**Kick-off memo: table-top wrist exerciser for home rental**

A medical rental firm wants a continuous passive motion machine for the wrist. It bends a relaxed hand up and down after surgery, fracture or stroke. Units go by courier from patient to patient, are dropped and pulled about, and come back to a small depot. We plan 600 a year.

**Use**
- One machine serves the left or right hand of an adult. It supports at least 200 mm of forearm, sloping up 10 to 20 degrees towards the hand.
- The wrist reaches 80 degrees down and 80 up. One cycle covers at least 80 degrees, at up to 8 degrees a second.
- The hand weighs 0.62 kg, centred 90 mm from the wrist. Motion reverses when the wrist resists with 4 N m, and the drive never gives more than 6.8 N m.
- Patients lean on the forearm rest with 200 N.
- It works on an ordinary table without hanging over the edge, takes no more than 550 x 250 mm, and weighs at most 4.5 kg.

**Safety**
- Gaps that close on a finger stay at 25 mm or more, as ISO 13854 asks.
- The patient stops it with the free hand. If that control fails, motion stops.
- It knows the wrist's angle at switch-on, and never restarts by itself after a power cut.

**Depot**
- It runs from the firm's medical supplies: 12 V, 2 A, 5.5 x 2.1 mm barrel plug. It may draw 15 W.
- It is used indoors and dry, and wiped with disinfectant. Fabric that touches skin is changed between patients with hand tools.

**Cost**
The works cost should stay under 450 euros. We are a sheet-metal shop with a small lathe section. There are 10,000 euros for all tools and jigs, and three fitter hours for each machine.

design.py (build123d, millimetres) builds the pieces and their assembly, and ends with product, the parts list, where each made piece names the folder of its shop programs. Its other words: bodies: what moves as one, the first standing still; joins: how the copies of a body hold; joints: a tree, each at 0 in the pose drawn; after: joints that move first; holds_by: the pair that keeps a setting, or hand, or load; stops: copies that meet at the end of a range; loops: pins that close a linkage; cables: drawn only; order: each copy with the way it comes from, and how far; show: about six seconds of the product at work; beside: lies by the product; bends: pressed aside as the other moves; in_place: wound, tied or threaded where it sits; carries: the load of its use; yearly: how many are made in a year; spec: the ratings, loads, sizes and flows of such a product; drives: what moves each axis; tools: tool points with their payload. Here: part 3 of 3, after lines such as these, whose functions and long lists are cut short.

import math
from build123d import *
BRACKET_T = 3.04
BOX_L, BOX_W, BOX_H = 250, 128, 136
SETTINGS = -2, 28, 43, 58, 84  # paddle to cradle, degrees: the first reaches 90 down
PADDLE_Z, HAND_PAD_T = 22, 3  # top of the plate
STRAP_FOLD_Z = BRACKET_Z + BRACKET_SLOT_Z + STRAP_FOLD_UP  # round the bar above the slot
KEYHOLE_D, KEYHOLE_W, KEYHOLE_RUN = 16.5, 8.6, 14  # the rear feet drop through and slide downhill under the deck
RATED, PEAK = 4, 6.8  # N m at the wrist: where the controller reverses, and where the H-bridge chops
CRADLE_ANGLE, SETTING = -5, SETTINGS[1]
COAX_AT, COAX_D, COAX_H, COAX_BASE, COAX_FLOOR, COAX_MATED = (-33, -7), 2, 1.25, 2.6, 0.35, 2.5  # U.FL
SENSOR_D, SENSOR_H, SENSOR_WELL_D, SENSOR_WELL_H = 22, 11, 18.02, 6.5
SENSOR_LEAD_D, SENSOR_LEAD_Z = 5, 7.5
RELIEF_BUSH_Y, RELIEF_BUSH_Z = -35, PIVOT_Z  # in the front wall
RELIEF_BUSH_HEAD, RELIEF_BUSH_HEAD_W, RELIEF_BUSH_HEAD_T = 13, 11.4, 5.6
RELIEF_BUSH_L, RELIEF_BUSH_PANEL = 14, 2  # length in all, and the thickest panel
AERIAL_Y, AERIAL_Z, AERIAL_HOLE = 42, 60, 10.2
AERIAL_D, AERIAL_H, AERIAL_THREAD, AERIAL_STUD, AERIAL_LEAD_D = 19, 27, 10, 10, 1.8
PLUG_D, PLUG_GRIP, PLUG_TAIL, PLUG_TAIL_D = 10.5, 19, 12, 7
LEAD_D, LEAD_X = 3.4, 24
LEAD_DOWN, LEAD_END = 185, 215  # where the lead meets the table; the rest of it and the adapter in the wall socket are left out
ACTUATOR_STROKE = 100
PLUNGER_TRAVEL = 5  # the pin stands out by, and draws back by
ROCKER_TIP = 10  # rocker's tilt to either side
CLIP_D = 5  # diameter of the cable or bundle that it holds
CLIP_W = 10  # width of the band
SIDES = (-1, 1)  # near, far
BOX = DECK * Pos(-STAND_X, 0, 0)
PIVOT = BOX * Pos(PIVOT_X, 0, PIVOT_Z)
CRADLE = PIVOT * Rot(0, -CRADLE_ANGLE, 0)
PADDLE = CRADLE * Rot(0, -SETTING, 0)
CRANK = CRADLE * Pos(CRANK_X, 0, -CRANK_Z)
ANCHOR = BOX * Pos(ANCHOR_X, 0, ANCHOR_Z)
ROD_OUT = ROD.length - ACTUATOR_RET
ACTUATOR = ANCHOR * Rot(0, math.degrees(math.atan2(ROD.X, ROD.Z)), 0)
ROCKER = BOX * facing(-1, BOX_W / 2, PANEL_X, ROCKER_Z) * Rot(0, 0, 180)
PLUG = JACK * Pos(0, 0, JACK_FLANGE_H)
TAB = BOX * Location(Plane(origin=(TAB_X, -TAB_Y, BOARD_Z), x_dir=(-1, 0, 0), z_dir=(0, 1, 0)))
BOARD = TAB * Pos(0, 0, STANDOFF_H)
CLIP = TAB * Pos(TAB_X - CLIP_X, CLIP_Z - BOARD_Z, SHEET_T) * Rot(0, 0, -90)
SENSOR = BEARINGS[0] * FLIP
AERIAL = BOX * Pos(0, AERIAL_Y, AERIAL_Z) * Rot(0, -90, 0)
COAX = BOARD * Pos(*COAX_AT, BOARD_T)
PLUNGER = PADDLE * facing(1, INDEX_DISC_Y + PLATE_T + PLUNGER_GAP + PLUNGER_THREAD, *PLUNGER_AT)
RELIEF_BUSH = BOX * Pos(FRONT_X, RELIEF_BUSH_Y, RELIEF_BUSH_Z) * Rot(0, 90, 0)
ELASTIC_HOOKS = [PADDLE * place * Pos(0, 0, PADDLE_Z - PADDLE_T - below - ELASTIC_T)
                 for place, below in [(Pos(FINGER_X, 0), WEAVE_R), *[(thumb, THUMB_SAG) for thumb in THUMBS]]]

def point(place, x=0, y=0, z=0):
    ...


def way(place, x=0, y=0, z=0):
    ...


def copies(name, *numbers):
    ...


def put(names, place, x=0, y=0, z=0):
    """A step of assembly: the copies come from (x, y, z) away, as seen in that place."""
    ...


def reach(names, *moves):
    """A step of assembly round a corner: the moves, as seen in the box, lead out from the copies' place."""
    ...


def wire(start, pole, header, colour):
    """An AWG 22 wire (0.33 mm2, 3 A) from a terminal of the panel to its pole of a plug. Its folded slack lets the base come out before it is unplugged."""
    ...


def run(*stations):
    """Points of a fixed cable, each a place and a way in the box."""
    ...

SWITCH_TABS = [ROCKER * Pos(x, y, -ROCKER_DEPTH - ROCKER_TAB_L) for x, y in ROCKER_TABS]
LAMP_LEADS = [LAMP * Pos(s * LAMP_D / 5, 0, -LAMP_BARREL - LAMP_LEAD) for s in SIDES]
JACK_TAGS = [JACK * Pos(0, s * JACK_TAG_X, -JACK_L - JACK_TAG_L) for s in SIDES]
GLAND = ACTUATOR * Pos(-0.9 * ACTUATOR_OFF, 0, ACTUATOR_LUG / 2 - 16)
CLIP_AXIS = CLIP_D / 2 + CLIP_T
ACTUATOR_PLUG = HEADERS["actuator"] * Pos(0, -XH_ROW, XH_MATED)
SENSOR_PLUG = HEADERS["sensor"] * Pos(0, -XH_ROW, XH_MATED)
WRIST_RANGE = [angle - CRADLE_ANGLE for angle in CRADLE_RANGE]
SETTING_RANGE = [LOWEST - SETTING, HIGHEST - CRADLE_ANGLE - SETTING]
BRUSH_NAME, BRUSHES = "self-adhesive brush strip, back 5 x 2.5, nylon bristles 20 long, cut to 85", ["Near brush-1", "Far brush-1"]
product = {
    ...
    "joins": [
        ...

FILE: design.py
        *[[band, "Paddle plate-1", "tie"] for band in ["Knuckle strap-1", "Finger band-1", *copies("Thumb loop", 1, 2)]],
    ],
    "joints": [
        {"name": "wrist", "type": "hinge", "on": "frame", "moves": "cradle", "at": point(PIVOT), "axis": [0, -1, 0], "range": WRIST_RANGE},
        {"name": "setting", "type": "hinge", "on": "cradle", "moves": "paddle", "at": point(PIVOT), "axis": [0, -1, 0], "range": SETTING_RANGE,
         "after": {"plunger": PLUNGER_TRAVEL}, "holds_by": ["Plunger pin-1", "Index disc-2"]},
        {"name": "plunger", "type": "slide", "on": "paddle", "moves": "plunger", "at": point(PLUNGER), "axis": [0, 1, 0], "range": [0, PLUNGER_TRAVEL]},
        {"name": "swing", "type": "hinge", "on": "frame", "moves": "actuator", "at": point(ANCHOR), "axis": [0, -1, 0]},
        {"name": "stroke", "type": "slide", "on": "actuator", "moves": "rod", "at": point(ANCHOR), "axis": way(ACTUATOR, z=1),
         "range": [-ROD_OUT, ACTUATOR_STROKE - ROD_OUT]},
        {"name": "power", "type": "hinge", "on": "frame", "moves": "rocker", "at": point(ROCKER), "axis": way(ROCKER, x=-1), "range": [-2 * ROCKER_TIP, 0]},
    ],
    "loops": [{"between": ["rod", "cradle"], "at": point(CRANK), "axis": [0, 1, 0]}],
    "stops": [
        {"joint": "setting", "at": SETTING_RANGE[0], "between": ["Bearer-1", "Bridge-1"]},
        {"joint": "setting", "at": SETTING_RANGE[1], "between": ["Hand pad-1", "Near cheek-1"]},
    ],
    "bends": [[brush, "Actuator rod-1"] for brush in BRUSHES],
    # The rod's lever is 40 mm at the flexion end and 68 at its longest; the controller has it from the Hall pulses for each degree of the paddle.
    #   It reverses at 4 N m: 100 N and 0.53 A on the short lever, 59 N and 0.40 A on the long one. So it does if the Hall pulses stop under power.
    #   It sets the H-bridge to chop at 6.8 N m: 170 N and 0.77 A, down to 100 N and 0.53 A. That is a third or more over the reversing current.
    #   The cycle turns back at 60 degrees up, with the plate 18 mm short of the stop tabs. From there to 90 the paddle rises only while the stretch key is held.
    # The lead screw locks itself. Frame, plunger and stops bear a strong wrist's 15 N m.
    "drives": [{"joint": "wrist", "by": ["Actuator housing-1", "Actuator rod-1"], "rated": RATED, "peak": PEAK, "speed": 8}],
    "tools": [{"on": "Paddle plate-1", "at": point(PADDLE, 90, 0, PADDLE_Z + HAND_PAD_T), "payload_kg": 0.62}],

    # 12 V, 2 A: plug-in adapter, its lead, DC socket, two wires to J1, fuse F1, J2 to the rocker and back, diode D1. The rocker cuts the drive and all else.
    #   Actuator motor, in series with its end switches: switch Q3, H-bridge U3, 0.78 A at most; J3 poles 1 and 2, cable of 6 x 0.25 mm2.
    #     U3 mirrors the motor's own current into R1, also while it chops or freewheels. U2 reads it there, and sets the chop level by its DAC.
    #   Green lamp, 15 mA: J2 poles 4 and 5. The rocker's own lamp returns by pole 3.
    # 3.3 V, 70 mA: regulator U1, for controller U2, watchdog U4, radio A1 (the handset's start, pause, speed and angle keys) and the buzzer.
    #   Stop: Q3 feeds the bridge only while U2 pulses U4, and U2 does so only while it hears the handset's call, five times a second.
    #     The pause key, flat cells, a lost link or a hung controller cut the motor's supply.
    #   Angle sensor: J5, lead of 3 x 0.25 mm2. It reads the paddle itself, in any notch and from power-on, so the limits are wrist angles and nothing is homed.
    #   Hall sensor: J3 poles 3 to 6, in the six-core cable, to two inputs of U2, which stops if the two sensors disagree.
    #   Aerial: J6, coaxial lead.
    # The wires are soldered to the socket's tags and pushed on the rocker's tabs; their receptacles and sleeves are left out
    "cables": [
        {"d": LEAD_D, "finish": "black rubber", "through": [
            ["frame", point(PLUG, z=PLUG_GRIP + PLUG_TAIL), [0, -1, 0]],
            ["frame", [LEAD_X, -LEAD_DOWN, LEAD_D / 2], [0, -1, 0]],
            ["frame", [LEAD_X, -LEAD_END, LEAD_D / 2], [0, -1, 0]]]},
        wire(JACK_TAGS[0], 1, "supply", "red"), wire(JACK_TAGS[1], 2, "supply", "black"),
        wire(SWITCH_TABS[2], 1, "panel", "red"), wire(SWITCH_TABS[1], 2, "panel", "orange"), wire(SWITCH_TABS[0], 3, "panel", "black"),
        wire(LAMP_LEADS[0], 4, "panel", "red"), wire(LAMP_LEADS[1], 5, "panel", "black"),
        {"d": CLIP_D, "finish": "black rubber", "through": [  # a slack loop behind the swinging actuator, then the clip
            ["actuator", point(GLAND), way(GLAND, z=-1)],
            ["frame", point(BOX, 18, -22, 86), way(BOX, 0, -1, 0.3)],
            ["frame", point(BOX, 44, -47, 95), way(BOX, 1, -0.15, 0.05)],
            ["frame", point(CLIP, 0, CLIP_W, CLIP_AXIS), way(BOX, x=1)],
            ["frame", point(CLIP, 0, -CLIP_W / 2, CLIP_AXIS), way(BOX, x=1)],
            ["frame", point(BOX, 150, -29, 95), way(BOX, y=1)],
            ["frame", point(BOX, 163, -11, 82), way(BOX, 1, 0, -1)],
            ["frame", point(ACTUATOR_PLUG, z=10), way(BOX, y=-1)],
            ["frame", point(ACTUATOR_PLUG), way(BOX, y=-1)]]},
        {"d": SENSOR_LEAD_D, "finish": "black rubber", "through": [  # without slack to the strain-relief bush, then a loop that lets the base come out
            ["frame", point(SENSOR, -SENSOR_D / 2, 0, SENSOR_LEAD_Z), way(BOX, x=-1)],
            *run(((252, -39, RELIEF_BUSH_Z), (-1, 0.2, 0))),
            *[["frame", point(RELIEF_BUSH, z=z), way(BOX, x=-1)] for z in (RELIEF_BUSH_HEAD_T, RELIEF_BUSH_HEAD_T - RELIEF_BUSH_L)],
            *run(((188, -31, 72), (0, 0, -1)), ((188, -29, 34), (0, 0, -1)), ((171, -28, 17), (-1, 0, 0)), ((154, -26, 34), (0, 0, 1)), ((154, -22, 53), (0, 0, 1))),
            ["frame", point(SENSOR_PLUG), way(BOX, y=-1)]]},
        {"d": AERIAL_LEAD_D, "finish": "black plastic", "through": [  # along the far side and over the actuator
            ["frame", point(AERIAL, z=-AERIAL_STUD), way(BOX, x=1)],
            *run(((180, AERIAL_Y, 76), (1, 0, 0)), ((205, 17, 76), (0, -1, 0)), ((205, -30, 76), (0, -1, 0)), ((205, -46, 60), (0, 0, -1)), ((205, -46, 52), (0, 0, -1))),
            ["frame", point(COAX, -COAX_BASE, 0, COAX_MATED - AERIAL_LEAD_D / 2), way(BOX, x=-1)]]},
    ],
    "order": [
        {"group": "rear wall", "steps": [{"put": ["Rear wall-1"]}, put(copies("Clinch nut M4", 1, 2, 6, 7), BOX, z=10)]},
        {"group": "front wall", "steps": [{"put": ["Front wall-1"]}, put(copies("Clinch nut M4", 3, 4, 8, 9), BOX, z=10)]},
        {"group": "yoke plate", "steps": [{"put": ["Yoke plate-1"]}, put(copies("Clinch nut M5", 5, 6, 7, 8), BOX, x=-10)]},
        {"group": "housing", "steps": [
            {"put": ["Shell-1"]},
            reach(copies("Clinch nut M5", 1, 2), (0, 5, 0), (0, 0, -120)), reach(copies("Clinch nut M5", 3, 4), (0, -5, 0), (0, 0, -120)),
            put(["@rear wall"], BOX, x=-40), put(["@front wall"], BOX, x=60), put(["@yoke plate"], BOX, x=20),
            put(["Switch body-1", "Switch rocker-1"], BOX, y=-30),
            put(["Lamp bezel-1", "Lamp lens-1", "Lamp leads-1"], BOX, y=-30), reach(["Lamp nut-1"], (0, 35, 0), (0, 0, -85)),
            put(["DC socket-1"], BOX, y=-25), reach(["DC socket nut-1"], (0, 25, 0), (8, 0, -40)),
            put(["Strap bracket-1"], BOX, y=-20), put(copies("Bracket screw", 1, 2), BOX, y=-20),
            put(["Strap bracket-2"], BOX, y=20), put(copies("Bracket screw", 3, 4), BOX, y=20),
            put(["Aerial-1"], BOX, x=-20), reach(["Aerial nut-1"], (30, 0, 0), (0, 0, -75)),
            put(copies("Dowel", 1, 2), BOX, x=15),
            reach(BRUSHES, (-30, 0, 0), (0, 0, -100))]},
        *[{"group": f"pin {k}", "steps": [{"put": [f"Clevis pin-{k}"]}, put([f"Washer-{2 * k}"], BOX, y=-45)]} for k in (1, 2)],
        {"group": "board", "steps": [
            {"put": ["Control board-1"]}, put(["Supply header-1", "Panel header-1", "Actuator header-1", "Sensor header-1", "Aerial socket-1"], BOARD, z=15)]},
        {"group": "drive", "steps": [
            {"put": ["Base-1"]}, put(copies("Anchor lug", 1, 2), BOX, z=20),
            put(["Lug bush-1"], BOX, y=-15), put(["Lug bush-2"], BOX, y=15),
            put(["Clinch nut M4-5", *copies("Standoff", 1, 2, 3, 4)], TAB, z=-15),
            put(["@board"], TAB, z=20), put(copies("Screw M3", 1, 2, 3, 4), TAB, z=15),
            put(["Cable clip-1"], TAB, z=15), put(["Screw M4-5"], TAB, z=15),
            put(["Actuator housing-1", "Actuator motor-1", "Actuator rod-1"], BOX, z=100),
            put(["@pin 1"], BOX, y=45), put(["Washer-1"], BOX, y=-15), {"put": ["Split pin-1"], "in_place": "opened"},
            put(["Supply plug-1", "Panel plug-1", "Actuator plug-1", "Sensor plug-1", "Aerial plug-1"], BOARD, z=10)]},
        {"group": "cradle", "steps": [
            {"put": ["Bridge-1"]}, put(["Cradle foot-1"], CRADLE, z=-20), put(copies("Rod lug", 1, 2), CRADLE, z=-20),
            put(["Index disc-1"], CRADLE, y=-20), put(["Index disc-2"], CRADLE, y=20),
            put(["Bush-1", "Lug bush-3"], CRADLE, y=-15), put(["Bush-2", "Lug bush-4"], CRADLE, y=15)]},
        {"group": "near side", "steps": [{"put": ["Near lever-1"]}, put(["Outer disc-1"], PADDLE, y=20)]},
        {"group": "far side", "steps": [{"put": ["Far lever-1"]}, put(["Outer disc-2"], PADDLE, y=-20)]},
        {"group": "near pivot", "steps": [
            {"put": ["Near cheek-1"]}, put(["Bearing outer ring-1", "Bearing seals-1", "Bearing inner ring-1"], BOX, y=20),
            put(["Pivot pin-1"], BOX, y=-20), put(["Magnet screw-1"], BOX, y=20),
            put(["Angle sensor-1"], BOX, y=20), put(copies("Screw M3", 5, 6), BOX, y=20)]},
        {"group": "far pivot", "steps": [
            {"put": ["Far cheek-1"]}, put(["Bearing outer ring-2", "Bearing seals-2", "Bearing inner ring-2"], BOX, y=-20),
            put(["Pivot pin-2"], BOX, y=20), put(["Bearing screw-1"], BOX, y=-20)]},
        {"group": "plunger", "steps": [{"put": ["Plunger body-1", "Plunger pin-1"]}, put(["Plunger nut-1"], PLUNGER, z=-20)]},
        # The frame lies in a nest with the cradle in it. Each pivot is plugged in from inside, and its screw draws it home.
        {"group": "yoke", "steps": [
            {"put": ["Bearer-1"]}, put(["@near side"], PADDLE, y=-20), put(["@far side"], PADDLE, y=20),
            put(["@cradle"], PADDLE, z=-90),
            reach(["@near pivot"], (0, 15, 0), (-90, 0, 0)), put(["Pivot screw-1", "Blanking screw-1"], PADDLE, y=-20),
            reach(["@far pivot"], (0, -15, 0), (-90, 0, 0)), put(["Pivot screw-2"], PADDLE, y=20),
            put(["@plunger"], PADDLE, y=25),
            put(["Paddle plate-1"], PADDLE, z=30), put(copies("Plate screw", 1, 2, 3, 4), PADDLE, z=15),
            put(["Hand pad-1"], PADDLE, z=20),
            {"put": ["Knuckle strap-1", "Finger band-1", *copies("Thumb loop", 1, 2)], "in_place": "threaded"},
            put(["Hook tab-1"], PADDLE, x=30),  # sewn on before the strap is threaded, like the hook tape and the elastics' hooks
            *[put([f"Elastic hook-{k}"], place, x=30) for k, place in enumerate(ELASTIC_HOOKS, 1)]]},
        *[{"group": f"foot {k}", "steps": [{"put": [f"Foot stud-{k}", f"Foot-{k}"]}, put([f"Foot spacer-{k}"], BOX, z=20)]} for k in (1, 2, 3, 4)],
        {"group": "machine", "steps": [
            {"put": ["@housing"]}, put(["@yoke"], BOX, x=90), put(copies("Cheek screw", 1, 2, 3, 4), BOX, x=15),
            reach(["Strain relief bush-1"], (55, 0, 0), (0, 0, 70)),  # the sensor's plug goes through the empty hole, then the bush is closed on its lead
            put(["@drive"], BOX, z=-120), put(copies("Screw M4", 1, 2, 3, 4), BOX, z=-15),  # the leads are plugged in before it is lifted home
            *[put([f"@foot {k}"], BOX, z=-20) for k in (1, 2, 3, 4)],
            put(["@pin 2"], BOX, y=45), put(["Washer-3"], BOX, y=-15), {"put": ["Split pin-2"], "in_place": "opened"},
            put(["Arm pad-1"], BOX, z=40), {"put": ["Arm strap-1"], "in_place": "threaded"}, put(["Hook tape-1"], BOX, z=20)]},
        {"put": ["Stand-1"]}, reach(["@machine"], (KEYHOLE_RUN, 0, 0), (0, 0, 60)), put(["DC plug-1"], BOX, y=-30),
        {"put": ["Handset back-1", "Handset window-1", "Handset front-1"], "from": [0, 0, 1], "travel": 30},
    ],
    "show": [
        {"light": True, "seconds": 0.2},
        {"move": {"wrist": WRIST_RANGE[0]}, "seconds": 1.8},
        {"move": {"wrist": 0}, "seconds": 1.6},
        {"move": {"plunger": PLUNGER_TRAVEL}, "seconds": 0.3},
        {"move": {"setting": SETTINGS[2] - SETTING}, "seconds": 0.7},
        {"move": {"plunger": 0}, "seconds": 0.3},
        {"move": {"wrist": WRIST_RANGE[1]}, "seconds": 0.4},
        {"move": {"wrist": WRIST_RANGE[0]}, "seconds": 1.7},
    ],
    "carries": [{"on": ["Arm pad-1"], "newtons": 200}],
    "beside": ["Handset back-1", "Handset window-1", "Handset front-1"],
    "spec": {
        "grams": 3460,
        "volts": 12, "watts": 15,
        "loads": [{"joint": "wrist", "newton_metres": PEAK},
                  # The forearm strap holds that torque, and pulls each bracket's bar up and inward.
                  *[{"on": f"Strap bracket-{k}", "newtons": 200, "way": way(BOX, 0, -4 * s, 3),
                     "at": point(BOX, BOX_L / 2, s * (BOX_W + BRACKET_T) / 2, STRAP_FOLD_Z)} for k, s in enumerate(SIDES, 1)]],
    },
}
